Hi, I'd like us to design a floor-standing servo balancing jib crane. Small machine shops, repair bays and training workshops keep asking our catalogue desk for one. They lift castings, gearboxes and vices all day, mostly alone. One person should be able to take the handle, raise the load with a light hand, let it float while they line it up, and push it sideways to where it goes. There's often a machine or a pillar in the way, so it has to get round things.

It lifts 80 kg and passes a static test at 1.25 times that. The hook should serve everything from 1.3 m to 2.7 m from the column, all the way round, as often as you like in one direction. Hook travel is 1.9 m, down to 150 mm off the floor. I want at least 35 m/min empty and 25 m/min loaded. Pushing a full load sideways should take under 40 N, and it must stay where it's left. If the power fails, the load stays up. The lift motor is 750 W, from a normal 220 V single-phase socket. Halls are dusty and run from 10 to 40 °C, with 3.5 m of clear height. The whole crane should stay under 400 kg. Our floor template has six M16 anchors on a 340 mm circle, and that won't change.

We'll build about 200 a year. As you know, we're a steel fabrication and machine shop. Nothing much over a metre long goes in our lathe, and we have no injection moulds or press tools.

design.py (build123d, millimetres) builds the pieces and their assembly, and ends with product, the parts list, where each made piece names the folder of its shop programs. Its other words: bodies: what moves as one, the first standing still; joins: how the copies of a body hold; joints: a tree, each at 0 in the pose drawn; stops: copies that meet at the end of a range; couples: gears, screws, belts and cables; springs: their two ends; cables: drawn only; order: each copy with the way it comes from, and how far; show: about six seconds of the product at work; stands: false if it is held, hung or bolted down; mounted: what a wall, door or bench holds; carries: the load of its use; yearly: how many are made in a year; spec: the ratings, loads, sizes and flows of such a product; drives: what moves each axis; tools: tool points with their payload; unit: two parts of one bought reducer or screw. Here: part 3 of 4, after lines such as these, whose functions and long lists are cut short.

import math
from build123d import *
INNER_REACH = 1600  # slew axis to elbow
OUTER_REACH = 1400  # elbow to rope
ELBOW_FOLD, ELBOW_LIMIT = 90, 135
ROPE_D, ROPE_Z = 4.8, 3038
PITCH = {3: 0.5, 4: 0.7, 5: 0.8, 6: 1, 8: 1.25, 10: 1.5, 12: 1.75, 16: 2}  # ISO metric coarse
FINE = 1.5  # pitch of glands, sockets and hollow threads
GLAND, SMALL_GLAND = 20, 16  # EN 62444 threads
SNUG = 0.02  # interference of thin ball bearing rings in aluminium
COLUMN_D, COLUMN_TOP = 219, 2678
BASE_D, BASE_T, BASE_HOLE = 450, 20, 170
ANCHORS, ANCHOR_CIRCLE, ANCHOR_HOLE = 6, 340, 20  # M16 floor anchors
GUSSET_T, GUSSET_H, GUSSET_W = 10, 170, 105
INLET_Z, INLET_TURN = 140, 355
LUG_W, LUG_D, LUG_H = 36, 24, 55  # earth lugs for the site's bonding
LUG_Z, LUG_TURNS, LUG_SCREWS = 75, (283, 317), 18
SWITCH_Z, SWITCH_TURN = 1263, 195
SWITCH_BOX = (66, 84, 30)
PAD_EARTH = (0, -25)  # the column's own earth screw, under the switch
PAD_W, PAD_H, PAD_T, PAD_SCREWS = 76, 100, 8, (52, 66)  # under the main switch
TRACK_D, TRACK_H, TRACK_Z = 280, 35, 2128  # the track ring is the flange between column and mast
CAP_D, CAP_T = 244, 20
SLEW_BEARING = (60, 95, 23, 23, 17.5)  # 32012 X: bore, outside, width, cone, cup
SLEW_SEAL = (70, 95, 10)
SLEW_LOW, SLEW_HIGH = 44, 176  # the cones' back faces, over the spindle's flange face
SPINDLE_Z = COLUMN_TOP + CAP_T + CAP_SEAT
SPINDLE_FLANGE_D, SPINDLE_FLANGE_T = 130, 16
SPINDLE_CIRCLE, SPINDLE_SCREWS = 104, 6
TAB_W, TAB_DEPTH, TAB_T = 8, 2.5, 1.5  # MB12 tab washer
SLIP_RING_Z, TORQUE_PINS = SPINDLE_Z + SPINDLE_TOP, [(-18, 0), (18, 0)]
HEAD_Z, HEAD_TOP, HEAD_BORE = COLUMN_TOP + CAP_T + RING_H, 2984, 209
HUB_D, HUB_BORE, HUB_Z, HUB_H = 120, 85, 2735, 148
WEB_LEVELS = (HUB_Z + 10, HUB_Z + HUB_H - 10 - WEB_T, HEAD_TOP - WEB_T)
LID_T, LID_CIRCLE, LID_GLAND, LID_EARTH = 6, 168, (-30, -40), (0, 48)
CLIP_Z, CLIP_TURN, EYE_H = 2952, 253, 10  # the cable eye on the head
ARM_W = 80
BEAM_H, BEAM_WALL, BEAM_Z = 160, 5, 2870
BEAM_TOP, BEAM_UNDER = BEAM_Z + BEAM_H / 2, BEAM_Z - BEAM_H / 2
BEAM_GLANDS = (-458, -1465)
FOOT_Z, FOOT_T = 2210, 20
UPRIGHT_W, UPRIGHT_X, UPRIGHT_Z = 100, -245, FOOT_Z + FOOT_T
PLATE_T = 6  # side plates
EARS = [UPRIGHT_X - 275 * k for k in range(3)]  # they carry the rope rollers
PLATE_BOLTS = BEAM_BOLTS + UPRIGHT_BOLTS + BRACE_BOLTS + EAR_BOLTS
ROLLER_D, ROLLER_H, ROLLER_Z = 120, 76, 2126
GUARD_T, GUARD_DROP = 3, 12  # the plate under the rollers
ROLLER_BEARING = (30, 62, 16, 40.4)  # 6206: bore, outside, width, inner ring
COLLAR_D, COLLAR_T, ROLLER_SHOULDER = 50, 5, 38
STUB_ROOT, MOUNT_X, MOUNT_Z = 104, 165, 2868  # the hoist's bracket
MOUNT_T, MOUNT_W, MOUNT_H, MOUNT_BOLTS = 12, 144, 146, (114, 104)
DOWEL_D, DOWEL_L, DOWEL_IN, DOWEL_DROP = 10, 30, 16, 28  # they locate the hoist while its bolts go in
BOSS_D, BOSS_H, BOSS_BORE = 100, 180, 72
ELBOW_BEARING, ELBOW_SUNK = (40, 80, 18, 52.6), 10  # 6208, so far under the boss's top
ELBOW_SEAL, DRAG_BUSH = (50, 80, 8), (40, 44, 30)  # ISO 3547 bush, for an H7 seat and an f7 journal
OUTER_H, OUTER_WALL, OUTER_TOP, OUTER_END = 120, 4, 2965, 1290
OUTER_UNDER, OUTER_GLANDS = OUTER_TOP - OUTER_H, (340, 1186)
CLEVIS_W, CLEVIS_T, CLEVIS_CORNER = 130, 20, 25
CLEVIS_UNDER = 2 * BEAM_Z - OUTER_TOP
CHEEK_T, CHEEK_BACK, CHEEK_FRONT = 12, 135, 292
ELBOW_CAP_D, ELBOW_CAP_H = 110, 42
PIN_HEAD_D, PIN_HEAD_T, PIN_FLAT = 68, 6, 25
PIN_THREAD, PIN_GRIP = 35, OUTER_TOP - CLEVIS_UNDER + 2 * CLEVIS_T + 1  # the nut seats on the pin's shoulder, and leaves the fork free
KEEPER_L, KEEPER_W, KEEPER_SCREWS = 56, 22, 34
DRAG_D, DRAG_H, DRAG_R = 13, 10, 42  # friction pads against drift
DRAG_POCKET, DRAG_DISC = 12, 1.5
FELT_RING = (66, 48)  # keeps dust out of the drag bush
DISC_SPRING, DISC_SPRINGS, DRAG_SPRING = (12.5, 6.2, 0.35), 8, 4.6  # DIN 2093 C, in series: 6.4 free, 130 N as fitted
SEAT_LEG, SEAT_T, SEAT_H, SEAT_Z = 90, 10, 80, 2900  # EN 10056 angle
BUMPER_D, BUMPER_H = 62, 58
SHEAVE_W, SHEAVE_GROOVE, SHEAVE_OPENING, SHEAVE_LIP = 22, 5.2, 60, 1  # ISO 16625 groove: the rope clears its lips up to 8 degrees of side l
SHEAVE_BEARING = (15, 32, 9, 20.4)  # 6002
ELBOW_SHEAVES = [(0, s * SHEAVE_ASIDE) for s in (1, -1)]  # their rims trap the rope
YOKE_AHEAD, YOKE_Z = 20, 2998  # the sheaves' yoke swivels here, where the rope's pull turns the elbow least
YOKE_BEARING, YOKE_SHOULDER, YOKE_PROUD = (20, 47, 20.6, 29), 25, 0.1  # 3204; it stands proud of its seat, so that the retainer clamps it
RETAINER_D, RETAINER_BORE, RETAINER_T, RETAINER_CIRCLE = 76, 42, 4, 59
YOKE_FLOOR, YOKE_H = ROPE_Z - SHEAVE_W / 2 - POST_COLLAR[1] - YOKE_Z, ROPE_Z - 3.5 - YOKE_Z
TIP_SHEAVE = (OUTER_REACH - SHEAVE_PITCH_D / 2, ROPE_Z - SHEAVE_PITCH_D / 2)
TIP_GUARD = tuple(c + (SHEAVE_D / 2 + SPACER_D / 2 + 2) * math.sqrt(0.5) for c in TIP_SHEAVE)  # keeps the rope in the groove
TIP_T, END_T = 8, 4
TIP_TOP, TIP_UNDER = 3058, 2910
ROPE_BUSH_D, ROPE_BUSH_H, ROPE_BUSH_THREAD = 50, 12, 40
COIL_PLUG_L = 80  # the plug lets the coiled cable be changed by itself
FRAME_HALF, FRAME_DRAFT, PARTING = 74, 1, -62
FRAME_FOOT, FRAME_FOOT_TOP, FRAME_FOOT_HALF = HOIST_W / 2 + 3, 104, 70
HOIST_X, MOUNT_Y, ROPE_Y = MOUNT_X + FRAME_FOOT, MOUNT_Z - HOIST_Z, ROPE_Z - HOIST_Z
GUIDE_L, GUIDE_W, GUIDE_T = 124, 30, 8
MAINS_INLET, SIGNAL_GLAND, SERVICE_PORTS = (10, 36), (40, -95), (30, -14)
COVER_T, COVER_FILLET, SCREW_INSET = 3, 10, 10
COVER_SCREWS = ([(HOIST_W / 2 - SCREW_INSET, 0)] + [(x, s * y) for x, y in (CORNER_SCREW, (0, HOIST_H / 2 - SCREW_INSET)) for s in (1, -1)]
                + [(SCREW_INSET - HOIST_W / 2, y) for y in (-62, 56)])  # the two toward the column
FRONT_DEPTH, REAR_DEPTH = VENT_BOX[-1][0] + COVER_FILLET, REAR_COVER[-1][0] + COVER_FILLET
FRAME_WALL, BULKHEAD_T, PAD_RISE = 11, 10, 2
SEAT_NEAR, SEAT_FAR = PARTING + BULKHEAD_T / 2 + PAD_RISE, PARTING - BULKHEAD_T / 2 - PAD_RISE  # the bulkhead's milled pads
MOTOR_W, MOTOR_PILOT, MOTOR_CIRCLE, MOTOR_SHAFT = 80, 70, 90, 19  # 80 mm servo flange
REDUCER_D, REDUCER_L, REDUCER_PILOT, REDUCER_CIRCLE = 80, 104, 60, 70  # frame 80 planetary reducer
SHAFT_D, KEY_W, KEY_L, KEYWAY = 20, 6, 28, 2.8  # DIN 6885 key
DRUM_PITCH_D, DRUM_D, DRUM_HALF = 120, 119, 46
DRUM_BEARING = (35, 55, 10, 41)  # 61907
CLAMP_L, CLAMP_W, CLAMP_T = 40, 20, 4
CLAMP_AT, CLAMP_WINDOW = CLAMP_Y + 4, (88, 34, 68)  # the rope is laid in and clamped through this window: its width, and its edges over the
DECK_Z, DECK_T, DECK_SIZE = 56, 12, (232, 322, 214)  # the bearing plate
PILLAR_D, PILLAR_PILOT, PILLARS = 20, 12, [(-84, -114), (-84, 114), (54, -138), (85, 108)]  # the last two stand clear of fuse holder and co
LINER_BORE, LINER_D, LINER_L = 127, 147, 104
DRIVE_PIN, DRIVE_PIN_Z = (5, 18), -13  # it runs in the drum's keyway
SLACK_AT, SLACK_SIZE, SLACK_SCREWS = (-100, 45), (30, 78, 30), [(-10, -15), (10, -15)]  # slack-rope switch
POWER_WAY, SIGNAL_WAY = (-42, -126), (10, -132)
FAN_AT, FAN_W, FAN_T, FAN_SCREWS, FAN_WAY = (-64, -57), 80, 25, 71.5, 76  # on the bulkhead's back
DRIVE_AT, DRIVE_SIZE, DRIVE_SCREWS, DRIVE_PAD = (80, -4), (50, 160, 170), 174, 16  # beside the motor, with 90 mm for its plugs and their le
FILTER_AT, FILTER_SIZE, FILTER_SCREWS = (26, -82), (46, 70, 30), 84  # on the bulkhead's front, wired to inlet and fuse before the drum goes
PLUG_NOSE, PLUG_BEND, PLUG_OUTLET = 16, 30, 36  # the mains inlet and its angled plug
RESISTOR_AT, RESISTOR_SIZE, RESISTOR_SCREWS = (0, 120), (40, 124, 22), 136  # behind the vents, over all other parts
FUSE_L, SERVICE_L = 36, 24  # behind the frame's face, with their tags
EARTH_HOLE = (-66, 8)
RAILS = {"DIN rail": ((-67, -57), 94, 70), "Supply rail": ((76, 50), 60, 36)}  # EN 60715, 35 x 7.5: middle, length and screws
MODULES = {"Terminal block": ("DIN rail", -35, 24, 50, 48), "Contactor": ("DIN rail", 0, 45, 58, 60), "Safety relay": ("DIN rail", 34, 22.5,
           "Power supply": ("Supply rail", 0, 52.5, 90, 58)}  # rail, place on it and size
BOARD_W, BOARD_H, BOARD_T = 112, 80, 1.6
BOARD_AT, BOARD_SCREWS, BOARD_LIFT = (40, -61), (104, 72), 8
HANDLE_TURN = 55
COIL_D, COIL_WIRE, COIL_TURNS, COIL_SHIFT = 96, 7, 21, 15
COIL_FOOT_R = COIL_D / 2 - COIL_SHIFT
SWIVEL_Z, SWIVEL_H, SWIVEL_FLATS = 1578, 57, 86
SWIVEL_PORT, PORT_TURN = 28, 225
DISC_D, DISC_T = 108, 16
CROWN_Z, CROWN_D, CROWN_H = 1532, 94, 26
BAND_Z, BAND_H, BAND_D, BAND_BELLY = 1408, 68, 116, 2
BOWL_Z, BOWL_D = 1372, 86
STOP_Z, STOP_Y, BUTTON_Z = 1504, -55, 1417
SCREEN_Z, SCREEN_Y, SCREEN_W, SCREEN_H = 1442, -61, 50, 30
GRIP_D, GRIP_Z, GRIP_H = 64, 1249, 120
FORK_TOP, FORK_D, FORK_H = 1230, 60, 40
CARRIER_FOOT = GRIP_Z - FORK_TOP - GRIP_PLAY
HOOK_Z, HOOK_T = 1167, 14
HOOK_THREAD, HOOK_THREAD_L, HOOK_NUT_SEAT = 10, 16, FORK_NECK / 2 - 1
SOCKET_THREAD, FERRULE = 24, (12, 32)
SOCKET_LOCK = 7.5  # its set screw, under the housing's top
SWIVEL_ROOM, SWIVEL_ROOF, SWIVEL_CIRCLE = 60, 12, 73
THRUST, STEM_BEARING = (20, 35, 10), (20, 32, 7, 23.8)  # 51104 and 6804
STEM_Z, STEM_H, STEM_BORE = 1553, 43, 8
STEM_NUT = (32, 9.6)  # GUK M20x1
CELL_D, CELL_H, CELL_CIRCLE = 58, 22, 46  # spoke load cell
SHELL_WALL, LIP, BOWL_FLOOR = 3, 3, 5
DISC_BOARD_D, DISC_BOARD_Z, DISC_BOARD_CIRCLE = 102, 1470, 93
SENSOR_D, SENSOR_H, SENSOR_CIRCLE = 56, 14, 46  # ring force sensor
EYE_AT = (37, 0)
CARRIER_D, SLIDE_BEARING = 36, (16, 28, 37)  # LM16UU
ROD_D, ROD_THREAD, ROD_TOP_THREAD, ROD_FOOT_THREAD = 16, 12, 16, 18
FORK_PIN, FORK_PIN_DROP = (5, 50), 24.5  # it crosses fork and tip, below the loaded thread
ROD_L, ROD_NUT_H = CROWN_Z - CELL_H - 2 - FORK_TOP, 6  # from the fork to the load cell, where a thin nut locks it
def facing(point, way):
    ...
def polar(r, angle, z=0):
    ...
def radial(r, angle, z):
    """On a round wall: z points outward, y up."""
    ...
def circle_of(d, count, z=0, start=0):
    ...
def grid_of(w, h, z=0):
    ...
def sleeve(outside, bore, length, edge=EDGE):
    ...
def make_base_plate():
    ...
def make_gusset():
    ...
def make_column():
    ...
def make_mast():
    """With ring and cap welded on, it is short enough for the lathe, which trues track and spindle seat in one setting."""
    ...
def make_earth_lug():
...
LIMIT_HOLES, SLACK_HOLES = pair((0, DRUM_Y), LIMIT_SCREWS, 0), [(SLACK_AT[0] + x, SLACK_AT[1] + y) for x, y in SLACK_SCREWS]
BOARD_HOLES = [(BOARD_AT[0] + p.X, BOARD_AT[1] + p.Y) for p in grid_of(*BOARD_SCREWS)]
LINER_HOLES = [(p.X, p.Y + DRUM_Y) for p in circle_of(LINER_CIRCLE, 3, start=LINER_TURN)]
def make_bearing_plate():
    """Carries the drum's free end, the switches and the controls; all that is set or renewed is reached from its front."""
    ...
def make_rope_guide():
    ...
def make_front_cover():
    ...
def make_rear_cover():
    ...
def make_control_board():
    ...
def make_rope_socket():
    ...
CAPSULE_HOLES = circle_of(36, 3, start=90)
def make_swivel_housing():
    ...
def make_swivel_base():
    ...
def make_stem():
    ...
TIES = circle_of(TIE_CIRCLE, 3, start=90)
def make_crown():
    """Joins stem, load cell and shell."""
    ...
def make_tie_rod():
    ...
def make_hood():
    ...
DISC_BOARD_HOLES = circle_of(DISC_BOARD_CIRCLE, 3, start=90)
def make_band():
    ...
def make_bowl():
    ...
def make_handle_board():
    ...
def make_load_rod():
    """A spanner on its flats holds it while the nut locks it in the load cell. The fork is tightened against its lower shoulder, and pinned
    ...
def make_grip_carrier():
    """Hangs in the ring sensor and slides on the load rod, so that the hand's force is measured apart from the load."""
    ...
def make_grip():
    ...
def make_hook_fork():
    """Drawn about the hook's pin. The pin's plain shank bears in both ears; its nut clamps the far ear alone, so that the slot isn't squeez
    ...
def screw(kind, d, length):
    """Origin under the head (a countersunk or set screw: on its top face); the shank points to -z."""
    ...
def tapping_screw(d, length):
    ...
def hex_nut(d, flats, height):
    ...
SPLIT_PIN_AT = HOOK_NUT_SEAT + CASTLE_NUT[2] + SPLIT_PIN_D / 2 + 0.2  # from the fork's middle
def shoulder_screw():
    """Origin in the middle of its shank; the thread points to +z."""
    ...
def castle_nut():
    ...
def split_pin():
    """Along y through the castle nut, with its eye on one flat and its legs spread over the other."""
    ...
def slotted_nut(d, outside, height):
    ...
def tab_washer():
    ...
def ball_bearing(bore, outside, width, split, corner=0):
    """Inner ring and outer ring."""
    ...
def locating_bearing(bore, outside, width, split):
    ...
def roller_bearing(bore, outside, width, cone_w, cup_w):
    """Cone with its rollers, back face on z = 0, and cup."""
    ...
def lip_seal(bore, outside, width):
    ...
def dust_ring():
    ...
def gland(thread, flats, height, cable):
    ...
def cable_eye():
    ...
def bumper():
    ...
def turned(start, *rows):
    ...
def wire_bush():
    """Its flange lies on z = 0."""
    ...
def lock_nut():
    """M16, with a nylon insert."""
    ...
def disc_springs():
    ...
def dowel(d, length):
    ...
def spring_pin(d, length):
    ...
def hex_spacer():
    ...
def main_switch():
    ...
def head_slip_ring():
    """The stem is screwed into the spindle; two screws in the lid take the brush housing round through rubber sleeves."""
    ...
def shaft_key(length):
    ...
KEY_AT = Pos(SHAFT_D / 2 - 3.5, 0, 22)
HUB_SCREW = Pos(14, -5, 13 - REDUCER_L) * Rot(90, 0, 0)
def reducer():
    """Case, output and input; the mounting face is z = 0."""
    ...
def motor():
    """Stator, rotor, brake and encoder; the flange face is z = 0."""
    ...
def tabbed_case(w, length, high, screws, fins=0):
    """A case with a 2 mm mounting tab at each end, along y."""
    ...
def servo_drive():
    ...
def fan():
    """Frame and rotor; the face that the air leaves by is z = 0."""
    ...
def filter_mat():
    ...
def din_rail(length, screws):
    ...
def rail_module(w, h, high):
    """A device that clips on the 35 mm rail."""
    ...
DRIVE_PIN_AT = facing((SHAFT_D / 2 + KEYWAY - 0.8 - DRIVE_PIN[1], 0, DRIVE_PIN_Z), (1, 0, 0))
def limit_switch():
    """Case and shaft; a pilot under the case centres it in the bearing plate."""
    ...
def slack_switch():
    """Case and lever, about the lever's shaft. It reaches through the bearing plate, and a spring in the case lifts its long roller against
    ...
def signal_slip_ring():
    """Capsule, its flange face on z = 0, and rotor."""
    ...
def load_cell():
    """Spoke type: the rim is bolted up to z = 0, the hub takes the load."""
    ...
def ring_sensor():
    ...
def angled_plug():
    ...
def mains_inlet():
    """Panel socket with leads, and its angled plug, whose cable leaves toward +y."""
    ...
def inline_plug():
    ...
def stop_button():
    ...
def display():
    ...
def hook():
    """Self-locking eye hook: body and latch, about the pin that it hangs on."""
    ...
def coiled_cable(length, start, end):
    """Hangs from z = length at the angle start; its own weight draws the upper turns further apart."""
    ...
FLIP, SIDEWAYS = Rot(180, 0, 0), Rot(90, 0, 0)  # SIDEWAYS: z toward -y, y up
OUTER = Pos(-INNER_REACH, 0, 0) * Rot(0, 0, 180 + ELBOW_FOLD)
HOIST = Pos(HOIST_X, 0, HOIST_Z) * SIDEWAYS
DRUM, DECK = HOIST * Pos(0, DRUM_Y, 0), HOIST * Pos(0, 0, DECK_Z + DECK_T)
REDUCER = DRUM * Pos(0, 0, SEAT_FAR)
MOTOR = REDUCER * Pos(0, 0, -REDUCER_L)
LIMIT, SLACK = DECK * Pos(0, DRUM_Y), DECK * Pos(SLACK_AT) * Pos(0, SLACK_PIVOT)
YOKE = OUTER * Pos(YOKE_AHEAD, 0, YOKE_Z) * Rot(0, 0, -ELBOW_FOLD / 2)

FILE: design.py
HANDLE = Pos((OUTER * Pos(OUTER_REACH, 0, 0)).position) * Rot(0, 0, HANDLE_TURN)
SWITCH = radial(COLUMN_D / 2 + PAD_T, SWITCH_TURN, SWITCH_Z)
CLIP = radial(COLUMN_D / 2, CLIP_TURN, CLIP_Z) * Rot(0, 0, -20)
LUGS = [Pos(polar(COLUMN_D / 2 + LUG_D / 2, a, LUG_Z)) * Rot(0, 0, a + 90) for a in LUG_TURNS]
ROLLERS = [roller_place(s) for s in (-1, 1)]
TIP = OUTER * Pos(TIP_SHEAVE[0], 0, TIP_SHEAVE[1]) * SIDEWAYS
GUARD = OUTER * Pos(TIP_GUARD[0], 0, TIP_GUARD[1]) * SIDEWAYS
SHEAVES = [YOKE * Pos(x, y, ROPE_Z - YOKE_Z) for x, y in ELBOW_SHEAVES] + [TIP]
SPACERS = [Pos(x, 0, z) * SIDEWAYS for x, z in PLATE_BOLTS]
CLEVIS_TOP, CLEVIS_LOW, SWIVEL_TOP = OUTER_TOP + CLEVIS_T, CLEVIS_UNDER - CLEVIS_T, SWIVEL_Z + SWIVEL_H
COIL_EYE = OUTER * Pos(OUTER_REACH, 0, TIP_UNDER - END_T) * Pos(COIL_HOLE) * FLIP
FOOT_EYE = HANDLE * Pos(COIL_FOOT_R, 0, SWIVEL_TOP)
COIL_PLUG = OUTER * facing((OUTER_REACH + 50, -78, TIP_UNDER - 45), (-0.3, 0, -1))
COIL_TOP, COIL_FOOT = TIP_UNDER - END_T - EYE_H, SWIVEL_TOP + EYE_H
COIL_PORT = HANDLE * radial(SWIVEL_FLATS / 2, PORT_TURN, SWIVEL_Z + SWIVEL_PORT) * Rot(0, 0, 90)
HOOK_PIN = HANDLE * Pos(0, 0, HOOK_Z) * Rot(-90, 0, 0) * Rot(0, 0, 180)
MAINS_PORT = HOIST * Location(Plane((-FRAME_FOOT, *MAINS_INLET), (0, 0, 1), (-1, 0, 0)))
FAN, FILTER = HOIST * Pos(*FAN_AT, PARTING - BULKHEAD_T / 2) * FLIP, HOIST * Pos(*FILTER_AT, PARTING + BULKHEAD_T / 2)
INLINE_PLUG, MAINS_PLUG = facing((535, 250, 2795), (0.12, 0, 1)), facing((150, 310, 28), (-0.6, 0.8, 0))


def seat_place(side):
    """The bumper's tip meets the clevis cheek where the elbow's range ends."""
    heel_y = ARM_W / 2 + (SEAT_LEG + SEAT_T) * math.sqrt(0.5)
    heel_x = heel_y + (ARM_W / 2 + CHEEK_T + BUMPER_H) * math.sqrt(2) - INNER_REACH
    return Location(Plane((heel_x, side * heel_y, SEAT_Z), (-1, -side, 0), (0, 0, side)))


def module_place(name):
    rail, x, *_ = MODULES[name]
    return DECK * Pos(RAILS[rail][0]) * Pos(x, 0)


def both_ends(place, half):
    return [place * Pos(0, 0, half), place * FLIP * Pos(0, 0, half)]


if __name__ == "__main__":
    gusset, earth_lug, head_web, bumper_seat = make_gusset(), make_earth_lug(), make_head_web(), make_bumper_seat()
    side_plate, spacer, rope_roller, roller, roller_pin = make_side_plate(), make_spacer(), make_rope_roller(), make_roller(), make_roller_pin()
    clevis_cheek, tip_cheek, friction_pad, sheave = make_clevis_cheek(), make_tip_cheek(), make_friction_pad(), make_sheave()
    sheave_post, axle_sleeve, pillar, tie_rod = make_sheave_post(), make_axle_sleeve(), make_pillar(), make_tie_rod()
    slew_cone, slew_cup = roller_bearing(*SLEW_BEARING)
    elbow_inner, elbow_outer = locating_bearing(*ELBOW_BEARING)
    yoke_inner, yoke_outer = ball_bearing(*YOKE_BEARING)
    roller_inner, roller_outer = ball_bearing(*ROLLER_BEARING, 1.1)
    sheave_inner, sheave_outer = ball_bearing(*SHEAVE_BEARING)
    drum_inner, drum_outer = ball_bearing(*DRUM_BEARING)
    stem_inner, stem_outer = ball_bearing(*STEM_BEARING)
    switch_case, switch_knob = main_switch()
    ring_stem, ring_housing = head_slip_ring()
    reducer_case, reducer_output, reducer_input = reducer()
    motor_stator, motor_rotor, motor_brake, motor_encoder = motor()
    capsule, capsule_rotor = signal_slip_ring()
    limit_case, limit_shaft = limit_switch()
    slack_case, slack_lever = slack_switch()
    fan_frame, fan_rotor = fan()

    inlet_socket, inlet_plug = mains_inlet()
    hook_body, hook_latch = hook()
    arm_gland, small_gland, eye = gland(GLAND, 27, 32, 10), gland(SMALL_GLAND, 19, 25, 8), cable_eye()
    washer_6, washer_8, washer_12, washer_16 = sleeve(20, 6.4, 3, 0), sleeve(ROLLER_SHOULDER, 8.4, 4, 0), sleeve(24, 13, 2.5, 0), sleeve(30, 17, 3, 0)
    plate_screw, device_screw, cover_screw, end_screw = screw("flanged", 10, 20), screw("ISO4762", 4, 10), screw("ISO7380", 5, 12), screw("ISO7380", 6, 12)
    slew_bearings = [Pos(0, 0, SPINDLE_Z + SLEW_LOW), Pos(0, 0, SPINDLE_Z + SLEW_HIGH) * FLIP]
    boss_top = OUTER * Pos(0, 0, BEAM_Z + BOSS_H / 2) * FLIP
    roller_bearings = [place * Pos(0, 0, z) for place in ROLLERS for z in (0, ROLLER_H - ROLLER_BEARING[2])]
    sheave_bearings = [place * FLIP for s in SHEAVES for place in both_ends(s, SHEAVE_W / 2)]
    axle_ends = [place * Pos(0, 0, SHEAVE_W / 2) for place in SHEAVES[:2]] + both_ends(TIP, ARM_W / 2 + TIP_T)
    pillar_ends = [HOIST * Pos(x, y, SEAT_FAR) * FLIP for x, y in PILLARS] + [DECK * Pos(x, y) for x, y in PILLARS]
    anchors = circle_of(ANCHOR_CIRCLE, ANCHORS)
    earth_points = [place * Pos(s * LUG_SCREWS / 2, 0, LUG_H) * Rot(0, 0, 30) for place in LUGS for s in (1, -1)]
    mount_bolts = [HOIST * on_foot(*p) * Pos(0, 0, MOUNT_T) for p in MOUNT_HOLES]
    lid_screws = [Pos(0, 0, HEAD_TOP + LID_T) * Pos(p) for p in circle_of(LID_CIRCLE, 4, start=45) + TORQUE_PINS]
    deck_back, drive_seat = HOIST * Pos(0, 0, DECK_Z), HOIST * Pos(0, 0, SEAT_FAR)
    earth_screws = [SWITCH * Pos(PAD_EARTH), Pos(*LID_EARTH, HEAD_TOP) * FLIP]
    earth_tags = [DECK * Pos(EARTH_HOLE)] + earth_screws
    filter_tabs = [FILTER * Pos(s * FILTER_SCREWS / 2, 0, 2) for s in (1, -1)]
    lock_washers = filter_tabs + [place * Pos(0, 0, 0.8) for place in earth_tags]
    wire_ways = [SWITCH] + [HOIST * Pos(*p, z) for z in (PARTING + BULKHEAD_T / 2, DECK_Z + DECK_T) for p in (POWER_WAY, SIGNAL_WAY)]
    drag_pads = [OUTER * Pos(x, y, BEAM_Z - BOSS_H / 2 - DRAG_H) for x, y in DRAG_PADS]
    drag_discs = [place * Pos(0, 0, -DRAG_SPRING - DRAG_DISC) for place in drag_pads]
    yoke_rings = YOKE * Pos(0, 0, -YOKE_PROUD)
    yoke_end, retainer = yoke_rings * Pos(0, 0, YOKE_BEARING[2]), yoke_rings * FLIP
    stop_place = HANDLE * facing((0, STOP_Y, STOP_Z), (0, -1, 0))
    rear_gland = HOIST * Pos(*SIGNAL_GLAND, -FRAME_HALF - REAR_DEPTH) * FLIP

    assembly = Compound(children=[
        Pos(0, 0, 0) * make_base_plate(),  # Base plate-1
        Pos(0, 0, BASE_T) * make_column(),  # Column-1
        *[Rot(0, 0, 30 + 360 * k / ANCHORS) * Pos(COLUMN_D / 2, GUSSET_T / 2, BASE_T) * SIDEWAYS * gusset for k in range(ANCHORS)],  # Gusset
        *[place * earth_lug for place in LUGS],  # Earth lug
        SWITCH * Pos(0, 0, -PAD_T) * make_switch_pad(),  # Switch pad-1
        Pos(0, 0, TRACK_Z) * make_track_ring(),  # Track ring-1
        Pos(0, 0, TRACK_Z + TRACK_H) * make_mast(),  # Mast-1
        Pos(0, 0, COLUMN_TOP) * make_column_cap(),  # Column cap-1
        *[Pos(p) * turned(0, (16, 55)) for p in anchors],  # Anchor stud
        *[Pos(p) * Pos(0, 0, BASE_T) * washer_16 for p in anchors],  # Anchor washer
        *[Pos(p) * Pos(0, 0, BASE_T + 3) * hex_nut(16, 24, 14.8) for p in anchors],  # Anchor nut
        *[place * hex_nut(8, 13, 6.8) for place in earth_points],  # Earth nut
        *[place * Pos(0, 0, 46) * screw("ISO4017", 8, 60) for place in earth_points],  # Earth bolt
        radial(COLUMN_D / 2, INLET_TURN, INLET_Z) * arm_gland,  # Cable gland-1
        MAINS_PLUG * turned(0, (26, 25), (48, 85), (56, 100), (44, 135)),  # Mains plug-1
        *[place * wire_bush() for place in wire_ways],  # Wire bush
        *[place * sleeve(12, 4.3, 0.8, 0) for place in earth_tags],  # Earth terminal
        *[place * sleeve(8, 4.3, 0.5, 0) for place in lock_washers],  # Lock washer
        *[place * Pos(0, 0, 1.3) * screw("ISO4762", 4, 6) for place in earth_screws],  # Earth screw
        SWITCH * switch_case,  # Main switch-1
        SWITCH * switch_knob,  # Main switch knob-1
        *[SWITCH * Pos(p) * screw("ISO4762", 4, 30) for p in grid_of(*PAD_SCREWS, SWITCH_BOX[2] - 6)],  # Switch screw
        Pos(0, 0, COLUMN_TOP + CAP_T) * dust_ring(),  # Dust ring-1
        Pos(0, 0, SPINDLE_Z) * make_spindle(),  # Spindle-1
        *[Pos(p) * screw("ISO4762", 12, 40) for p in circle_of(SPINDLE_CIRCLE, SPINDLE_SCREWS, SPINDLE_Z + SPINDLE_FLANGE_T, 30)],  # Spindle screw
        *[place * slew_cone for place in slew_bearings],  # Slew cone
        *[place * slew_cup for place in slew_bearings],  # Slew cup
        Pos(0, 0, HUB_Z + 1) * lip_seal(*SLEW_SEAL),  # Slew seal-1
        Pos(0, 0, SPINDLE_Z + SLEW_HIGH) * tab_washer(),  # Tab washer-1
        Pos(0, 0, SPINDLE_Z + SLEW_HIGH + TAB_T) * slotted_nut(SLEW_BEARING[0], 80, 11),  # Slew nut-1
        Pos(0, 0, SLIP_RING_Z) * ring_stem,  # Slip ring stem-1
        Pos(0, 0, SLIP_RING_Z) * ring_housing,  # Slip ring housing-1
        *[Pos(x, y, HEAD_TOP - 12) * sleeve(10.3, 5.8, 10, 0) for x, y in TORQUE_PINS],  # Torque sleeve

        Pos(0, 0, HUB_Z) * make_head_hub(),  # Head hub-1
        *[Pos(0, 0, z) * head_web for z in WEB_LEVELS],  # Head web
        Pos(0, 0, HEAD_Z) * make_head_shell(),  # Head shell-1
        Pos(0, 0, HEAD_TOP) * make_head_lid(),  # Head lid-1
        *[place * sleeve(11, 6.4, 0.7, 0) for place in lid_screws],  # Lid washer
        *[place * Pos(0, 0, 0.7) * screw("ISO7380", 6, 16) for place in lid_screws],  # Lid screw
        Pos(*LID_GLAND, HEAD_TOP + LID_T) * small_gland,  # Small gland-1
        CLIP * eye,  # Cable eye-1
        Pos(0, 0, MOUNT_Z) * make_hoist_stub(),  # Hoist stub-1
        Location(Plane.YZ.offset(MOUNT_X - MOUNT_T)) * Pos(0, MOUNT_Z) * make_hoist_mount(),  # Hoist mount-1
        Pos(0, 0, BEAM_Z) * make_beam(),  # Beam-1
        Pos(-INNER_REACH, 0, BEAM_Z - BOSS_H / 2) * make_elbow_boss(),  # Elbow boss-1
        *[seat_place(s) * bumper_seat for s in (-1, 1)],  # Bumper seat
        *[seat_place(s) * facing((SEAT_LEG / 2, 0, 0), (0, -1, 0)) * bumper() for s in (-1, 1)],  # Bumper
        *[Pos(x, 0, BEAM_UNDER) * FLIP * arm_gland for x in BEAM_GLANDS],  # Cable gland
        Pos(UPRIGHT_X, 0, UPRIGHT_Z) * make_upright(),  # Upright-1
        Pos(0, 0, FOOT_Z) * make_foot_plate(),  # Foot plate-1
        *[Pos(0, y, BEAM_Z) * SIDEWAYS * side_plate for y in (-ARM_W / 2, ARM_W / 2 + PLATE_T)],  # Side plate
        *[place * spacer for place in SPACERS + [GUARD]],  # Spacer
        *[both_ends(place, ARM_W / 2 + PLATE_T)[side] * plate_screw for side in (0, 1) for place in SPACERS],  # Plate screw
        *[place * Pos(0, 0, 0.3 - ARM_W / 2) * rope_roller for place in SPACERS[-len(EARS):]],  # Rope roller
        *[place * roller for place in ROLLERS],  # Roller
        *[place * roller_pin for place in ROLLERS],  # Roller pin
        *[place * Pos(0, 0, ROLLER_BEARING[2]) * make_roller_spacer() for place in ROLLERS],  # Roller spacer
        *[place * roller_inner for place in roller_bearings],  # Roller bearing inner
        *[place * roller_outer for place in roller_bearings],  # Roller bearing outer
        *[place * FLIP * washer_8 for place in ROLLERS],  # Roller washer
        *[place * FLIP * Pos(0, 0, 4) * screw("ISO7380", 8, 16) for place in ROLLERS],  # Roller screw
        *[stud_place(s, UPRIGHT_Z) * washer_16 for s in (-1, 1)],  # Pin washer
        *[stud_place(s, UPRIGHT_Z + 3) * lock_nut() for s in (-1, 1)],  # Pin nut
        *[Pos(p) * Pos(0, 0, (FOOT_Z + ROLLER_Z - GUARD_DROP) / 2) * make_guard_post() for p in GUARD_POSTS],  # Guard post
        *[Pos(p) * Pos(0, 0, UPRIGHT_Z) * screw("ISO4762", 8, 35) for p in GUARD_POSTS],  # Post screw
        Pos(0, 0, ROLLER_Z - GUARD_DROP - GUARD_T) * make_roller_guard(),  # Roller guard-1
        *[Pos(p) * Pos(0, 0, ROLLER_Z - GUARD_DROP - GUARD_T) * FLIP * screw("ISO7380", 8, 16) for p in GUARD_POSTS],  # Guard screw

        boss_top * Pos(0, 0, ELBOW_SUNK) * elbow_inner,  # Elbow bearing inner-1
        boss_top * Pos(0, 0, ELBOW_SUNK) * elbow_outer,  # Elbow bearing outer-1
        boss_top * Pos(0, 0, ELBOW_SUNK - ELBOW_SEAL[2]) * lip_seal(*ELBOW_SEAL),  # Elbow seal-1
        OUTER * Pos(0, 0, BEAM_Z - BOSS_H / 2) * sleeve(DRAG_BUSH[1], DRAG_BUSH[0] + 0.04, DRAG_BUSH[2], 0.3),  # Drag bush-1
        OUTER * Pos(0, 0, OUTER_TOP - OUTER_H / 2) * make_outer_tube(),  # Outer tube-1
        OUTER * Location(Plane.YZ.offset(CHEEK_BACK)) * Pos(0, BEAM_Z) * make_clevis_web(),  # Clevis web-1
        *[OUTER * Pos(0, y, CLEVIS_UNDER) * SIDEWAYS * clevis_cheek for y in (ARM_W / 2 + CHEEK_T, -ARM_W / 2)],  # Clevis cheek
        OUTER * Pos(0, 0, OUTER_TOP) * make_clevis_top(),  # Clevis top-1
        OUTER * Pos(0, 0, CLEVIS_LOW) * make_clevis_bottom(),  # Clevis bottom-1
        OUTER * Pos(0, 0, CLEVIS_UNDER) * sleeve(*FELT_RING, BEAM_Z - BOSS_H / 2 - CLEVIS_UNDER, 0),  # Felt ring-1
        OUTER * Location(Plane.YZ.offset(OUTER_END)) * Pos(0, OUTER_TOP - OUTER_H / 2) * make_end_plate(),  # End plate-1
        *[TIP * Pos(0, 0, z) * tip_cheek for z in (ARM_W / 2, -ARM_W / 2 - TIP_T)],  # Tip cheek
        OUTER * Pos(OUTER_REACH, 0, TIP_UNDER - END_T) * make_coil_plate(),  # Coil plate-1
        *[OUTER * Pos(x, 0, OUTER_UNDER) * FLIP * arm_gland for x in OUTER_GLANDS],  # Cable gland
        OUTER * Pos(0, 0, CLEVIS_TOP) * make_elbow_pin(),  # Elbow pin-1
        OUTER * Pos(-PIN_FLAT - KEEPER_W / 2, 0, CLEVIS_TOP) * make_pin_keeper(),  # Pin keeper-1
        *[OUTER * Pos(x, y, CLEVIS_TOP + PIN_HEAD_T) * screw("ISO7380", 6, 16) for x, y in KEEPER_HOLES],  # Keeper screw
        OUTER * Pos(0, 0, BEAM_Z + BOSS_H / 2 - ELBOW_SUNK) * make_elbow_ring(),  # Elbow ring-1
        OUTER * Pos(0, 0, CLEVIS_TOP - PIN_GRIP) * FLIP * slotted_nut(PIN_THREAD, 52, 11),  # Elbow nut-1
        OUTER * Pos(0, 0, CLEVIS_LOW - ELBOW_CAP_H) * make_elbow_cap(),  # Elbow cap-1
        OUTER * Pos(0, 0, CLEVIS_LOW - ELBOW_CAP_H) * FLIP * screw("ISO10642", 6, 16),  # Cap screw-1
        *[place * friction_pad for place in drag_pads],  # Friction pad
        *[place * Pos(0, 0, -DRAG_SPRING) * disc_springs() for place in drag_pads],  # Friction spring
        *[place * turned(0, (DISC_SPRING[0], DRAG_DISC)) for place in drag_discs],  # Pressure disc
        *[place * Pos(0, 0, -10) * FLIP * screw("ISO4026", 8, 10) for place in drag_discs],  # Friction screw
        YOKE * make_sheave_yoke(),  # Sheave yoke-1
        yoke_rings * yoke_inner,  # Yoke bearing inner-1
        yoke_rings * yoke_outer,  # Yoke bearing outer-1
        retainer * make_yoke_retainer(),  # Yoke retainer-1
        *[retainer * Pos(p) * Pos(0, 0, RETAINER_T) * screw("ISO10642", 4, 14) for p in RETAINER_HOLES],  # Retainer screw
        yoke_end * sleeve(26, 6.4, 3, 0),  # Yoke washer-1
        yoke_end * Pos(0, 0, 3) * end_screw,  # Yoke screw-1
        *[YOKE * Pos(x, y, YOKE_FLOOR) * sheave_post for x, y in ELBOW_SHEAVES],  # Sheave post
        *[place * sheave for place in SHEAVES],  # Sheave
        *[place * Pos(0, 0, SHEAVE_BEARING[2] - SHEAVE_W / 2) * make_sheave_spacer() for place in SHEAVES],  # Sheave spacer
        *[place * sheave_inner for place in sheave_bearings],  # Sheave bearing inner
        *[place * sheave_outer for place in sheave_bearings],  # Sheave bearing outer
        TIP * make_tip_axle(),  # Tip axle-1
        *[place * axle_sleeve for place in both_ends(TIP, SHEAVE_W / 2)],  # Axle sleeve
        *[place * washer_6 for place in axle_ends],  # Axle washer
        *[place * Pos(0, 0, 3) * end_screw for place in axle_ends],  # Axle screw
        *[place * plate_screw for place in both_ends(GUARD, ARM_W / 2 + TIP_T)],  # Plate screw
        OUTER * Pos(OUTER_REACH, 0, TIP_UNDER - END_T) * make_rope_bush(),  # Rope bush-1
        OUTER * Pos(OUTER_REACH, 0, TIP_UNDER) * hex_nut(ROPE_BUSH_THREAD, 50, 7),  # Bush nut-1
        COIL_EYE * eye,  # Cable eye-2
        COIL_PLUG * sleeve(15, COIL_WIRE, COIL_PLUG_L, 1.5),  # Coil plug-1

        HOIST * make_hoist_frame(),  # Hoist frame-1
        *[HOIST * on_foot(*p) * Pos(0, 0, -DOWEL_IN) * dowel(DOWEL_D, DOWEL_L) for p in DOWEL_HOLES],  # Mount dowel
        *[place * washer_12 for place in mount_bolts],  # Mount washer
        *[place * Pos(0, 0, 2.5) * screw("ISO4017", 12, 30) for place in mount_bolts],  # Mount bolt
        REDUCER * reducer_case,  # Reducer case-1
        REDUCER * reducer_output,  # Reducer output-1
        REDUCER * reducer_input,  # Reducer input-1
        *[HOIST * Pos(p) * Pos(0, 0, SEAT_NEAR) * screw("ISO4762", 6, 25) for p in REDUCER_HOLES],  # Reducer screw
        REDUCER * HUB_SCREW * screw("ISO4762", 5, 16),  # Hub screw-1
        MOTOR * motor_stator,  # Motor stator-1
        MOTOR * motor_rotor,  # Motor rotor-1
        MOTOR * motor_brake,  # Motor brake-1
        MOTOR * motor_encoder,  # Motor encoder-1
        *[MOTOR * Pos(p) * FLIP * screw("ISO4762", 6, 20) for p in circle_of(MOTOR_CIRCLE, 4, -8, 45)],  # Motor screw
        REDUCER * KEY_AT * shaft_key(KEY_L),  # Drum key-1
        DRUM * make_drum(),  # Drum-1
        DRUM * Pos(0, CLAMP_AT, DRUM_HALF) * make_rope_clamp(),  # Rope clamp-1
        *[DRUM * Pos(x, y, DRUM_HALF + CLAMP_T) * cover_screw for x, y in CLAMP_HOLES],  # Clamp screw
        DRUM * Pos(0, 0, DECK_Z) * drum_inner,  # Drum bearing inner-1
        DRUM * Pos(0, 0, DECK_Z) * drum_outer,  # Drum bearing outer-1
        DRUM * Pos(0, 0, DECK_Z - LINER_L) * make_drum_liner(),  # Drum liner-1
        *[DECK * Pos(p) * screw("ISO10642", 4, 20) for p in LINER_HOLES],  # Liner screw
        *[HOIST * Pos(x, y, SEAT_NEAR) * pillar for x, y in PILLARS],  # Pillar
        *[place * sleeve(17, 6.4, 3, 0) for place in pillar_ends],  # Pillar washer
        *[place * Pos(0, 0, 3) * screw("ISO4762", 6, 20) for place in pillar_ends],  # Pillar screw
        deck_back * make_bearing_plate(),  # Bearing plate-1
        LIMIT * limit_case,  # Limit switch-1
        LIMIT * limit_shaft,  # Limit switch shaft-1
        LIMIT * DRIVE_PIN_AT * spring_pin(*DRIVE_PIN),  # Drive pin-1
        SLACK * slack_case,  # Slack switch-1
        SLACK * slack_lever,  # Slack lever-1
        *[DECK * Pos(x, y, SLACK_SIZE[2] - 8) * screw("ISO4762", 4, 30) for x, y in SLACK_HOLES],  # Switch screw
        FILTER * Rot(0, 0, 90) * tabbed_case(*FILTER_SIZE, FILTER_SCREWS),  # Mains filter-1
        *[place * Pos(0, 0, 0.5) * device_screw for place in filter_tabs],  # Device screw
        FAN * fan_frame,  # Fan-1
        FAN * fan_rotor,  # Fan rotor-1
        *[FAN * Pos(p) * screw("ISO4762", 4, 35) for p in grid_of(FAN_SCREWS, FAN_SCREWS, FAN_T)],  # Fan screw
        DECK * Pos(RESISTOR_AT) * Rot(0, 0, 90) * tabbed_case(*RESISTOR_SIZE, RESISTOR_SCREWS),  # Braking resistor-1
        DECK * Pos(RAILS["DIN rail"][0]) * din_rail(*RAILS["DIN rail"][1:]),  # DIN rail-1
        DECK * Pos(RAILS["Supply rail"][0]) * din_rail(*RAILS["Supply rail"][1:]),  # Supply rail-1
        *[DECK * Pos(x, y, z) * device_screw for holes, z in ((RESISTOR_HOLES, 2), (RAIL_HOLES, 1), ([EARTH_HOLE], 1.3), (LIMIT_HOLES, 2)) for x, y in holes],  # Device screw
        drive_seat * Pos(DRIVE_AT) * Rot(0, 180, 0) * servo_drive(),  # Servo drive-1
        *[drive_seat * Pos(p) * FLIP * Pos(0, 0, 2) * device_screw for p in DRIVE_HOLES],  # Device screw
        module_place("Power supply") * rail_module(*MODULES["Power supply"][2:]),  # Power supply-1
        module_place("Safety relay") * rail_module(*MODULES["Safety relay"][2:]),  # Safety relay-1
        module_place("Contactor") * rail_module(*MODULES["Contactor"][2:]),  # Contactor-1
        module_place("Terminal block") * rail_module(*MODULES["Terminal block"][2:]),  # Terminal block-1
        *[DECK * Pos(p) * hex_spacer() for p in BOARD_HOLES],  # Board spacer
        DECK * Pos(*BOARD_AT, BOARD_LIFT) * make_control_board(),  # Control board-1
        *[DECK * Pos(x, y, BOARD_LIFT + BOARD_T) * screw("ISO4762", 3, 6) for x, y in BOARD_HOLES],  # Board screw
        HOIST * Location(Plane((-FRAME_FOOT, ROPE_Y, 0), (0, 0, 1), (-1, 0, 0))) * make_rope_guide(),  # Rope guide-1
        *[HOIST * on_foot(*p) * Pos(0, 0, GUIDE_T) * screw("ISO4762", 4, 14) for p in GUIDE_HOLES],  # Guide screw
        MAINS_PORT * inlet_socket,  # Mains inlet-1
        MAINS_PORT * inlet_plug,  # Hoist plug-1
        HOIST * on_corner(SERVICE_PORTS[0]) * turned(-FUSE_L, (13, -12), (SMALL_GLAND, 0), (28, 4), (24, 16)),  # Fuse holder-1
        HOIST * on_corner(SERVICE_PORTS[1]) * turned(-SERVICE_L, (13, -12), (SMALL_GLAND, 0), (26, 3), (22, 12)),  # Service socket-1
        HOIST * Pos(0, 0, FRAME_HALF) * make_front_cover(),  # Front cover-1
        HOIST * Pos(0, 0, -FRAME_HALF) * Rot(0, 180, 0) * make_rear_cover(),  # Rear cover-1
        HOIST * Pos(0, 0, -FRAME_HALF - REAR_DEPTH) * Rot(0, 180, 0) * filter_mat(),  # Filter mat-1
        *[both_ends(HOIST * Pos(p), FRAME_HALF + COVER_T)[side] * cover_screw for side in (0, 1) for p in COVER_SCREWS],  # Cover screw
        rear_gland * small_gland,  # Small gland-2
        rear_gland * Pos(0, 0, -COVER_T - 5) * hex_nut(SMALL_GLAND, 22, 5),  # Gland nut-1
        INLINE_PLUG * inline_plug(),  # Inline plug-1

        HANDLE * Pos(-COIL_SHIFT, 0, COIL_FOOT) * coiled_cable(COIL_TOP - COIL_FOOT, 180 + ELBOW_FOLD - HANDLE_TURN, 0),  # Coiled cable-1
        HANDLE * Pos(0, 0, SWIVEL_TOP) * make_rope_socket(),  # Rope socket-1
        HANDLE * Pos(0, 0, SWIVEL_TOP - SWIVEL_ROOF + 0.2) * sleeve(FERRULE[0], ROPE_D + 0.1, FERRULE[1]),  # Rope ferrule-1
        HANDLE * Pos(0, 0, SWIVEL_Z) * make_swivel_housing(),  # Swivel housing-1
        HANDLE * radial(SOCKET_THREAD / 2 + 10, 180, SWIVEL_TOP - SOCKET_LOCK) * screw("ISO4026", 5, 10),  # Socket screw-1
        FOOT_EYE * eye,  # Cable eye-3
        COIL_PORT * angled_plug(),  # Coil socket-1
        HANDLE * Pos(0, 0, SWIVEL_TOP - SWIVEL_ROOF) * capsule,  # Signal slip ring-1
        HANDLE * Pos(0, 0, SWIVEL_TOP - SWIVEL_ROOF) * capsule_rotor,  # Signal slip ring rotor-1
        *[HANDLE * Pos(p) * Pos(0, 0, SWIVEL_TOP - SWIVEL_ROOF - 2) * FLIP * screw("ISO4762", 3, 8) for p in CAPSULE_HOLES],  # Capsule screw
        HANDLE * Pos(0, 0, SWIVEL_Z - DISC_T) * make_swivel_base(),  # Swivel base-1
        *[HANDLE * Pos(p) * FLIP * screw("ISO4762", 5, 20) for p in circle_of(SWIVEL_CIRCLE, 4, SWIVEL_Z - DISC_T + 6, 45)],  # Swivel screw
        HANDLE * Pos(0, 0, SWIVEL_Z - DISC_T) * stem_inner,  # Stem bearing inner-1
        HANDLE * Pos(0, 0, SWIVEL_Z - DISC_T) * stem_outer,  # Stem bearing outer-1
        HANDLE * Pos(0, 0, SWIVEL_Z - 4) * sleeve(THRUST[1], THRUST[0] + 1, THRUST[2] - 3, 0),  # Thrust race-1
        HANDLE * Pos(0, 0, SWIVEL_Z - 7 + THRUST[2]) * sleeve(THRUST[1] - 0.2, THRUST[0], 3, 0),  # Thrust washer-1
        HANDLE * Pos(0, 0, SWIVEL_Z - 4 + THRUST[2]) * slotted_nut(THRUST[0], *STEM_NUT),  # Stem nut-1
        HANDLE * Pos(0, 0, STEM_Z) * make_stem(),  # Stem-1
        HANDLE * Pos(0, 0, CROWN_Z) * make_crown(),  # Crown-1
        HANDLE * Pos(0, 0, CROWN_Z) * load_cell(),  # Load cell-1
        *[HANDLE * Pos(p) * FLIP * screw("ISO4762", 5, 50) for p in circle_of(CELL_CIRCLE, 4, CROWN_Z - CELL_H, 45)],  # Cell screw
        *[HANDLE * Pos(p) * Pos(0, 0, BOWL_Z + BOWL_FLOOR) * tie_rod for p in TIES],  # Tie rod
        HANDLE * Pos(0, 0, BAND_Z + BAND_H) * make_hood(),  # Hood-1
        stop_place * stop_button(),  # Stop button-1
        stop_place * Pos(0, 0, -10) * sleeve(20, 16, 3, 0),  # Stop nut-1
        HANDLE * Pos(0, 0, BAND_Z) * make_band(),  # Band-1
        HANDLE * Pos(0, SCREEN_Y, SCREEN_Z) * SIDEWAYS * display(),  # Display-1
        HANDLE * Pos(0, -BAND_D / 2 - 0.5, BUTTON_Z) * SIDEWAYS * turned(-12, (7.9, 0), (10, 2), (7, 3)),  # Mode button-1
        HANDLE * Pos(0, 0, DISC_BOARD_Z) * make_handle_board(),  # Handle board-1
        *[HANDLE * Pos(p) * Pos(0, 0, DISC_BOARD_Z + BOARD_T) * tapping_screw(2.9, 9.5) for p in DISC_BOARD_HOLES],  # Tapping screw
        HANDLE * Pos(0, 0, BOWL_Z) * make_bowl(),  # Bowl-1

        *[HANDLE * Pos(p) * Pos(0, 0, BOWL_Z) * FLIP * screw("ISO7380", 4, 12) for p in TIES],  # Tie screw
        HANDLE * Pos(0, 0, BOWL_Z + BOWL_FLOOR) * ring_sensor(),  # Ring sensor-1
        *[HANDLE * Pos(p) * FLIP * screw("ISO7380", 3, 12) for p in circle_of(SENSOR_CIRCLE, 3, BOWL_Z, 30)],  # Sensor screw
        HANDLE * Pos(*EYE_AT, BOWL_Z) * turned(-2, (8, 0), (5.9, 24)),  # Grip sensor-1
        HANDLE * Pos(0, 0, FORK_TOP) * make_load_rod(),  # Load rod-1
        HANDLE * Pos(0, 0, FORK_TOP + ROD_L - ROD_NUT_H) * hex_nut(ROD_THREAD, 18, ROD_NUT_H),  # Rod nut-1
        HANDLE * Pos(0, 0, GRIP_Z) * make_grip_carrier(),  # Grip carrier-1
        HANDLE * Pos(0, 0, GRIP_Z) * make_grip(),  # Grip-1
        HANDLE * Pos(0, 0, GRIP_Z - CARRIER_FOOT) * sleeve(SLIDE_BEARING[1], ROD_D + 0.02, SLIDE_BEARING[2]),  # Linear bearing-1
        HANDLE * Pos(0, 0, HOOK_Z) * make_hook_fork(),  # Hook fork-1
        HANDLE * facing((-FORK_PIN[1] / 2, 0, FORK_TOP - FORK_PIN_DROP), (1, 0, 0)) * spring_pin(FORK_PIN[0] + SNUG, FORK_PIN[1]),  # Fork pin-1
        HOOK_PIN * shoulder_screw(),  # Hook pin-1
        HOOK_PIN * Pos(0, 0, HOOK_NUT_SEAT) * castle_nut(),  # Hook nut-1
        HOOK_PIN * Pos(0, 0, SPLIT_PIN_AT) * split_pin(),  # Split pin-1
        HANDLE * Pos(0, 0, HOOK_Z) * hook_body,  # Hook-1
        HANDLE * Pos(0, 0, HOOK_Z) * hook_latch,  # Hook latch-1
    ])


# ================================================================ the product
def one(*names):
    return [f"{name}-1" for name in names]


def some(name, last, first=1):
    return [f"{name}-{k}" for k in range(first, last + 1)]


def point(place, *p):
    return [round(v, 2) for v in (place * Pos(*p)).position]


def way(place, *d):
    return [round(v, 4) for v in ((place * Pos(*d)).position - place.position).normalized()]


def made(material, finish, *names):
    return {n: {"folder": n.lower().replace(" ", "_"), "material": material, "finish": finish} for n in names}


def bought(name, finish, grams=None, material="steel", threads=()):
    return {"bought": name, "finish": finish, "material": material, **({"grams": grams} if grams else {}), **({"threads": list(threads)} if threads else {})}


def thread(male, d, pitch, start, end, at=(0, 0)):
    x, y, *_ = at
    return {"male": male, "d": d, "pitch": pitch, "from": [x, y, start], "to": [x, y, end]}


def put(copies, source=None, travel=0):
    return {"put": copies, **({"from": list(source), "travel": travel} if source else {})}


def group(name, *steps):
    return {"group": name, "steps": list(steps)}


def stops(body, place, *rows):
    """Points of a cable on one body: each row is a point and the way that the cable runs there."""
    return [[body, point(place, *p), way(place, *d)] for p, d in rows]


def cable(d, *runs, finish="black rubber"):
    return {"d": d, "finish": finish, "through": [stop for run in runs for stop in run]}


WORLD = Location()
PX, NX, PY, NY, PZ, NZ = (1, 0, 0), (-1, 0, 0), (0, 1, 0), (0, -1, 0), (0, 0, 1), (0, 0, -1)
GREY, BLUE, BLACK, ZINC = "#d4d5d1 paint", "#2f8fd8 paint", "black plastic", "zinc steel"
S235, S355, C45, ALU, ACETAL = "mild steel S235", "structural steel S355", "steel C45", "aluminium 6061-T6", "acetal (POM)"
MOTOR_NAME = "AC servo motor 220 V 750 W, 2.39 N m, 3000 rpm, with 24 V spring brake of 3.2 N m and absolute encoder"
REDUCER_NAME = "planetary reducer, frame 80, 28:1, 110 N m"
LIMIT_NAME = "geared cam limit switch 1:8, four positive-opening contacts, 250 V 3 A"
SLACK_NAME = "slack-rope switch with low-force roller lever 1.5 N, 1 NC, opens at 18 degrees, 250 V 3 A"
FAN_NAME = "fan 24 V 2.4 W, 80 x 80 x 25, 70 m3/h"
HOOK_NAME = "self-locking eye hook, grade 80, 1.12 t"

pieces = {
    **made(S235, GREY, "Base plate", "Column", "Mast", "Gusset", "Earth lug", "Switch pad", "Column cap", "Head web", "Head shell", "Head lid",
           "Hoist stub", "Hoist mount", "Bumper seat", "Upright", "Foot plate", "Side plate", "End plate", "Tip cheek", "Coil plate",
           "Roller guard"),
    **made(S355, GREY, "Head hub", "Beam", "Elbow boss", "Outer tube", "Clevis web", "Clevis cheek", "Clevis top", "Clevis bottom"),
    **made("stainless steel 304", "stainless steel", "Track ring", "Hook fork", "Stem"),
    **made(C45, "steel", "Spindle"),
    **made(C45, ZINC, "Roller pin", "Elbow ring", "Sheave post", "Tip axle"),
    **made(C45, "blackened steel", "Rope socket"),
    **made("alloy steel 42CrMo4", "steel", "Elbow pin"),
    **made("hardened shaft steel", "steel", "Load rod"),
    **made("free-cutting steel 11SMnPb30", ZINC, "Spacer", "Roller spacer", "Sheave spacer", "Axle sleeve", "Tie rod", "Guard post"),
    **made(S235, ZINC, "Pin keeper", "Rope clamp", "Yoke retainer"),
    **made(ALU, GREY, "Elbow cap"),
    **made("aluminium 7075-T6", "#55564f anodised aluminium", "Drum"),
    **made(ALU, "aluminium", "Pillar", "Bearing plate", "Crown", "Sheave yoke"),
    **made(ALU, "#77787f anodised aluminium", "Swivel housing", "Grip carrier"),
    **made(ALU, "#202022 anodised aluminium", "Swivel base"),
    **made("aluminium A356", BLUE, "Hoist frame"),
    **made("ABS V0", "#94949c plastic", "Front cover", "Rear cover"),
    **made("PA6", BLACK, "Roller"),
    **made("PA6", "#ece6cc plastic", "Sheave"),
    **made(ACETAL, "white plastic", "Rope roller", "Friction pad", "Drum liner"),
    **made(ACETAL, BLACK, "Rope guide", "Rope bush", "Grip"),
    **made("PA12", "#3a9cf0 plastic", "Hood", "Bowl"),
    **made("PA12", BLACK, "Band"),
    **made("FR4", "green plastic", "Control board", "Handle board"),
    **{name: {"bought": size} for name, size in {
        "Anchor washer": "ISO7089 M16", "Anchor nut": "ISO4032 M16", "Earth nut": "ISO4032 M8", "Earth bolt": "ISO4017 M8x60", "Switch screw": "ISO4762 M4x30",
        "Spindle screw": "ISO4762 M12x40", "Lid screw": "ISO7380 M6x16", "Roller screw": "ISO7380 M8x16",
        "Pin washer": "ISO7089 M16", "Pin nut": "ISO7040 M16", "Keeper screw": "ISO7380 M6x16", "Cap screw": "ISO10642 M6x16",
        "Axle screw": "ISO7380 M6x12", "Mount washer": "ISO7089 M12", "Mount bolt": "ISO4017 M12x30", "Reducer screw": "ISO4762 M6x25",
        "Motor screw": "ISO4762 M6x20", "Hub screw": "ISO4762 M5x16", "Clamp screw": "ISO7380 M5x12", "Liner screw": "ISO10642 M4x20",
        "Pillar screw": "ISO4762 M6x20", "Yoke screw": "ISO7380 M6x12", "Mount dowel": "ISO2338 10x30",
        "Rod nut": "ISO4035 M12", "Device screw": "ISO4762 M4x10", "Board screw": "ISO4762 M3x6", "Guide screw": "ISO4762 M4x14",
        "Cover screw": "ISO7380 M5x12", "Capsule screw": "ISO4762 M3x8", "Swivel screw": "ISO4762 M5x20", "Cell screw": "ISO4762 M5x50",
        "Earth screw": "ISO4762 M4x6", "Socket screw": "ISO4026 M5x10",
        "Tapping screw": "TAPPING 2.9x9.5", "Tie screw": "ISO7380 M4x12", "Sensor screw": "ISO7380 M3x12",
        "Retainer screw": "ISO10642 M4x14", "Fan screw": "ISO4762 M4x35",
        "Post screw": "ISO4762 M8x35", "Guard screw": "ISO7380 M8x16",
        "Stem bearing inner": "BEARING 6804", "Stem bearing outer": "BEARING 6804"}.items()},
    "Anchor stud": bought("resin anchor stud M16, the part above the floor", ZINC, threads=[thread(True, 16, 2, 55, 0)]),
    "Plate screw": bought("flanged button head screw M10 x 20, class 10.9", ZINC, threads=[thread(True, 10, 1.5, 0, -20)]),
    "Roller bearing inner": bought("ball bearing 6206-2RS, 30 x 62 x 16", "steel", 80),
    "Roller bearing outer": bought("ball bearing 6206-2RS, 30 x 62 x 16", "steel", 120),
    "Sheave bearing inner": bought("ball bearing 6002-2RS, 15 x 32 x 9", "steel", 10),
    "Sheave bearing outer": bought("ball bearing 6002-2RS, 15 x 32 x 9", "steel", 20),
    "Roller washer": bought("shaft end washer 8.4 x 38 x 4", ZINC),
    "Yoke washer": bought("shaft end washer 6.4 x 26 x 3", ZINC),
    "Axle washer": bought("shaft end washer 6.4 x 20 x 3", ZINC),
    "Pillar washer": bought("heavy washer DIN 7349, 6.4 x 17 x 3", ZINC),
    "Cable gland": bought("cable gland M20x1.5", BLACK, 16, "PA6", [thread(True, GLAND, FINE, 0, -8)]),
    "Small gland": bought("cable gland M16x1.5", BLACK, 8, "PA6", [thread(True, SMALL_GLAND, FINE, 0, -8)]),
    "Gland nut": bought("gland lock nut M16x1.5", BLACK, 2, "PA6", [thread(False, SMALL_GLAND, FINE, 0, 5)]),
    "Bush nut": bought("gland lock nut M40x1.5", BLACK, 8, "PA6", [thread(False, ROPE_BUSH_THREAD, FINE, 0, 7)]),
    "Wire bush": bought("ribbed push-in grommet for a 32 mm hole", "black rubber", material="rubber EPDM"),
    "Cable eye": bought("screw-in cable clamp M6, for 7 mm cable", BLACK, 4, "PA6", [thread(True, 6, 1, 0, -6)]),
    "Mains plug": bought("industrial mains plug 2P+E 250 V 16 A", "white plastic", 140, "PA6"),
    "Main switch": bought("enclosed main switch, 2-pole, 250 V 20 A", "#f0b400 plastic", 170, "PC"),
    "Main switch knob": bought("enclosed main switch, 2-pole, 250 V 20 A", "#d02028 plastic", 15, "PC"),
    "Dust ring": bought("V-ring dust seal 200", "black rubber", material="rubber NBR"),
    "Slew cone": bought("tapered roller bearing 32012 X, 60 x 95 x 23", "steel", 430),
    "Slew cup": bought("tapered roller bearing 32012 X, 60 x 95 x 23", "steel", 160),
    "Elbow bearing inner": bought("ball bearing 6208-2RS, 40 x 80 x 18", "steel", 150),
    "Elbow bearing outer": bought("ball bearing 6208-2RS, 40 x 80 x 18", "steel", 220),
    "Drag bush": bought("plain bearing bush ISO 3547, PTFE-lined, 40 x 44 x 30", "bronze", 58, "phosphor bronze"),
    "Felt ring": bought("ring of nylon needle felt, 66 x 48 x 6, pressed to 5", "grey plastic", 2, "PA6"),
    "Yoke bearing inner": bought("double-row ball bearing 3204-2RS, 20 x 47 x 20.6", "steel", 65),
    "Yoke bearing outer": bought("double-row ball bearing 3204-2RS, 20 x 47 x 20.6", "steel", 95),
    "Slew seal": bought("radial shaft seal 70 x 95 x 10", "black rubber", 45, "rubber NBR"),
    "Elbow seal": bought("radial shaft seal 50 x 80 x 8", "black rubber", 35, "rubber NBR"),
    "Friction screw": bought("set screw M8 x 10, flat point, self-locking by a nylon patch", "blackened steel", threads=[thread(True, 8, PITCH[8], 0, -10)]),
    "Friction spring": {**bought("stack of 8 disc springs DIN 2093 C 12.5 x 6.2 x 0.35, 6.4 free", "blackened steel", material="spring steel"), "flexible": True},
    "Pressure disc": bought("hardened pressure disc 12.5 x 1.5", "steel"),
    "Tab washer": bought("tab washer MB12", "steel"),
    "Slew nut": bought("slotted lock nut KM12, M60x2", "steel", threads=[thread(False, 60, 2, 0, 11)]),
    "Elbow nut": bought("self-locking slotted nut GUK M35x1.5", ZINC, threads=[thread(False, PIN_THREAD, FINE, 0, 11)]),
    "Stem nut": bought("self-locking slotted nut GUK M20x1, with nylon insert", ZINC, threads=[thread(False, 20, 1, 0, STEM_NUT[1])]),
    "Slip ring stem": bought("slip ring, 3 ways, 250 V 20 A", "aluminium", 110, "aluminium", [thread(True, 24, FINE, 0, -14)]),
    "Slip ring housing": bought("slip ring, 3 ways, 250 V 20 A", BLACK, 190, "PBT"),
    "Torque sleeve": bought("rubber sleeve 10 x 6 x 10", "black rubber", material="rubber NBR"),
    "Bumper": bought("polyurethane buffer 68 x 58 with M10 stud", "#c81e3c rubber", 230, "rubber", [thread(True, 10, 1.5, 0, -SEAT_T - 2)]),
    "Reducer case": bought(REDUCER_NAME, "blackened steel", 1900, threads=[thread(False, 6, 1, 0, -13, p) for p in circle_of(REDUCER_CIRCLE, 4, start=45)]
                           + [thread(False, 6, 1, -REDUCER_L, 14 - REDUCER_L, p) for p in circle_of(MOTOR_CIRCLE, 4, start=45)]),
    "Reducer output": bought(REDUCER_NAME, "steel", 600),
    "Reducer input": bought(REDUCER_NAME, "steel", 200, threads=[{"male": False, "d": 5, "pitch": PITCH[5], "from": point(HUB_SCREW, 0, 0, -6),
                                                                  "to": point(HUB_SCREW, 0, 0, -20)}]),
    "Motor stator": bought(MOTOR_NAME, "black paint", 1600, "aluminium"),
    "Motor rotor": bought(MOTOR_NAME, "steel", 650),
    "Motor brake": bought(MOTOR_NAME, "black paint", 650),
    "Motor encoder": bought(MOTOR_NAME, BLACK, 120, "PBT"),
    "Drum key": bought("parallel key DIN 6885 A 6 x 6 x 28", "steel"),
    "Drum bearing inner": bought("ball bearing 61907-2RS, 35 x 55 x 10", "steel", 30),
    "Drum bearing outer": bought("ball bearing 61907-2RS, 35 x 55 x 10", "steel", 50),
    "Limit switch": bought(LIMIT_NAME, "#f0b400 plastic", 260, "PBT"),
    "Limit switch shaft": bought(LIMIT_NAME, "stainless steel", 60),
    "Drive pin": bought("slotted spring pin ISO 8752, 5 x 18", "blackened steel", material="spring steel"),
    "Slack switch": bought(SLACK_NAME, "#d02028 plastic", 85, "PBT"),
    "Slack lever": bought(SLACK_NAME, "stainless steel", 35),
    "Mains filter": bought("mains filter 250 V 10 A", "aluminium", 190, "aluminium"),
    "Mains inlet": bought("panel inlet M12 S-coded, 2P+E 630 V 12 A, keyed, with leads", "nickel", 25, "brass",
                          [thread(True, SMALL_GLAND, FINE, 0, -12), thread(True, 12, 1, PLUG_NOSE, 4)]),
    "Hoist plug": bought("angled cable plug M12 S-coded, 2P+E 630 V 12 A, with screw terminals and cord grip", BLACK, 40, "PA6",
                         [thread(False, 12, 1, 6, PLUG_NOSE)]),
    "Fan": bought(FAN_NAME, BLACK, 55, "PBT"),
    "Fan rotor": bought(FAN_NAME, BLACK, 30, "PBT"),
    "Filter mat": bought("washable nylon filter mat, 150 x 200 x 5, with hook tape round its edge", BLACK, 8, "PA6"),
    "Braking resistor": bought("aluminium-clad braking resistor 50 ohm 150 W with thermostat, opens at 120 C", "aluminium", 220, "aluminium"),
    "Servo drive": bought("servo drive 220 V 750 W, 5.5 A, 17 A peak, with safe torque off", "dark grey plastic", 1000, "PC"),
    **{name: bought(f"top-hat rail 35 x 7.5, {length} long", ZINC) for name, (_, length, _) in RAILS.items()},
    "Safety relay": bought("two-channel safety relay 24 V 2 W, cross-fault detection, with rail clip", "#f0c800 plastic", 170, "PA6"),
    "Power supply": bought("power supply 220 V to 24 V 2.5 A, with rail clip", "dark grey plastic", 190, "PC"),
    "Contactor": bought("contactor 9 A, coil 24 V 3 W, mirror contact, with rail clip", "white plastic", 230, "PA6"),
    "Terminal block": bought("terminals L, N and PE, 24 A, with rail clip", "grey plastic", 45, "PA6"),
    "Lid washer": bought("serrated lock washer DIN 6798 A 6.4, cuts through the paint", ZINC),
    "Lock washer": bought("serrated lock washer DIN 6798 A 4.3", ZINC),
    "Earth terminal": bought("earth ring terminal M4", "brass", material="brass"),
    "Board spacer": bought("hexagon spacer M3 x 8, male-female", "brass", material="brass",
                           threads=[thread(True, 3, 0.5, 0, -6), thread(False, 3, 0.5, BOARD_LIFT, BOARD_LIFT - 6)]),
    "Fuse holder": bought("panel fuse holder with fuse 250 V 10 A slow", BLACK, 15, "PBT", [thread(True, SMALL_GLAND, FINE, 0, -12)]),
    "Service socket": bought("circular service socket, 4-pin, with cap", BLACK, 20, "PA6", [thread(True, SMALL_GLAND, FINE, 0, -12)]),
    "Inline plug": bought("in-line circular connector pair, 8-pin, keyed", BLACK, 130, "PA6"),
    "Coiled cable": bought("coiled polyurethane cable, 8 x 0.25 mm2", "black rubber", 190, "TPU"),
    "Coil plug": bought("in-line M12 connector pair, 8-pin, keyed", BLACK, 30, "PA6"),
    "Coil socket": bought("circular socket and plug, 8-pin, keyed", "nickel", 35, "brass", [thread(True, SMALL_GLAND, FINE, 0, -12)]),
    "Rope ferrule": bought("swaged steel stop sleeve 12 x 32 for 4.8 mm wire rope, holds 90% of its strength", ZINC),
    "Signal slip ring": bought("capsule slip ring, 8 ways, 2 A", BLACK, 20, "PBT"),
    "Signal slip ring rotor": bought("capsule slip ring, 8 ways, 2 A", BLACK, 4, "PBT"),
    "Thrust race": bought("thrust ball bearing 51104, 20 x 35 x 10", "steel", 24),
    "Thrust washer": bought("thrust ball bearing 51104, 20 x 35 x 10", "steel", 13),
    "Load cell": bought("spoke load cell 200 kg, 2 mV/V", "stainless steel", 330, threads=[thread(False, ROD_THREAD, PITCH[ROD_THREAD], -CELL_H - 2, ROD_TOP_THREAD - CELL_H)]),
    "Ring sensor": bought("ring force sensor 1 kN, safe to 2 kN, 2 mV/V", "aluminium", 70, "aluminium",
                          [thread(False, 24, FINE, 0, SENSOR_H)] + [thread(False, 3, 0.5, 0, 9, p) for p in circle_of(SENSOR_CIRCLE, 3, start=30)]),
    "Grip sensor": bought("photoelectric sensor 5 V, 6 mm barrel", BLACK, 5, "PBT"),
    "Stop button": bought("emergency stop button 16 mm, 2 NC, 24 V 3 A", "#e02428 plastic", 14, "PC", [thread(True, 16, 1, 0, -13)]),
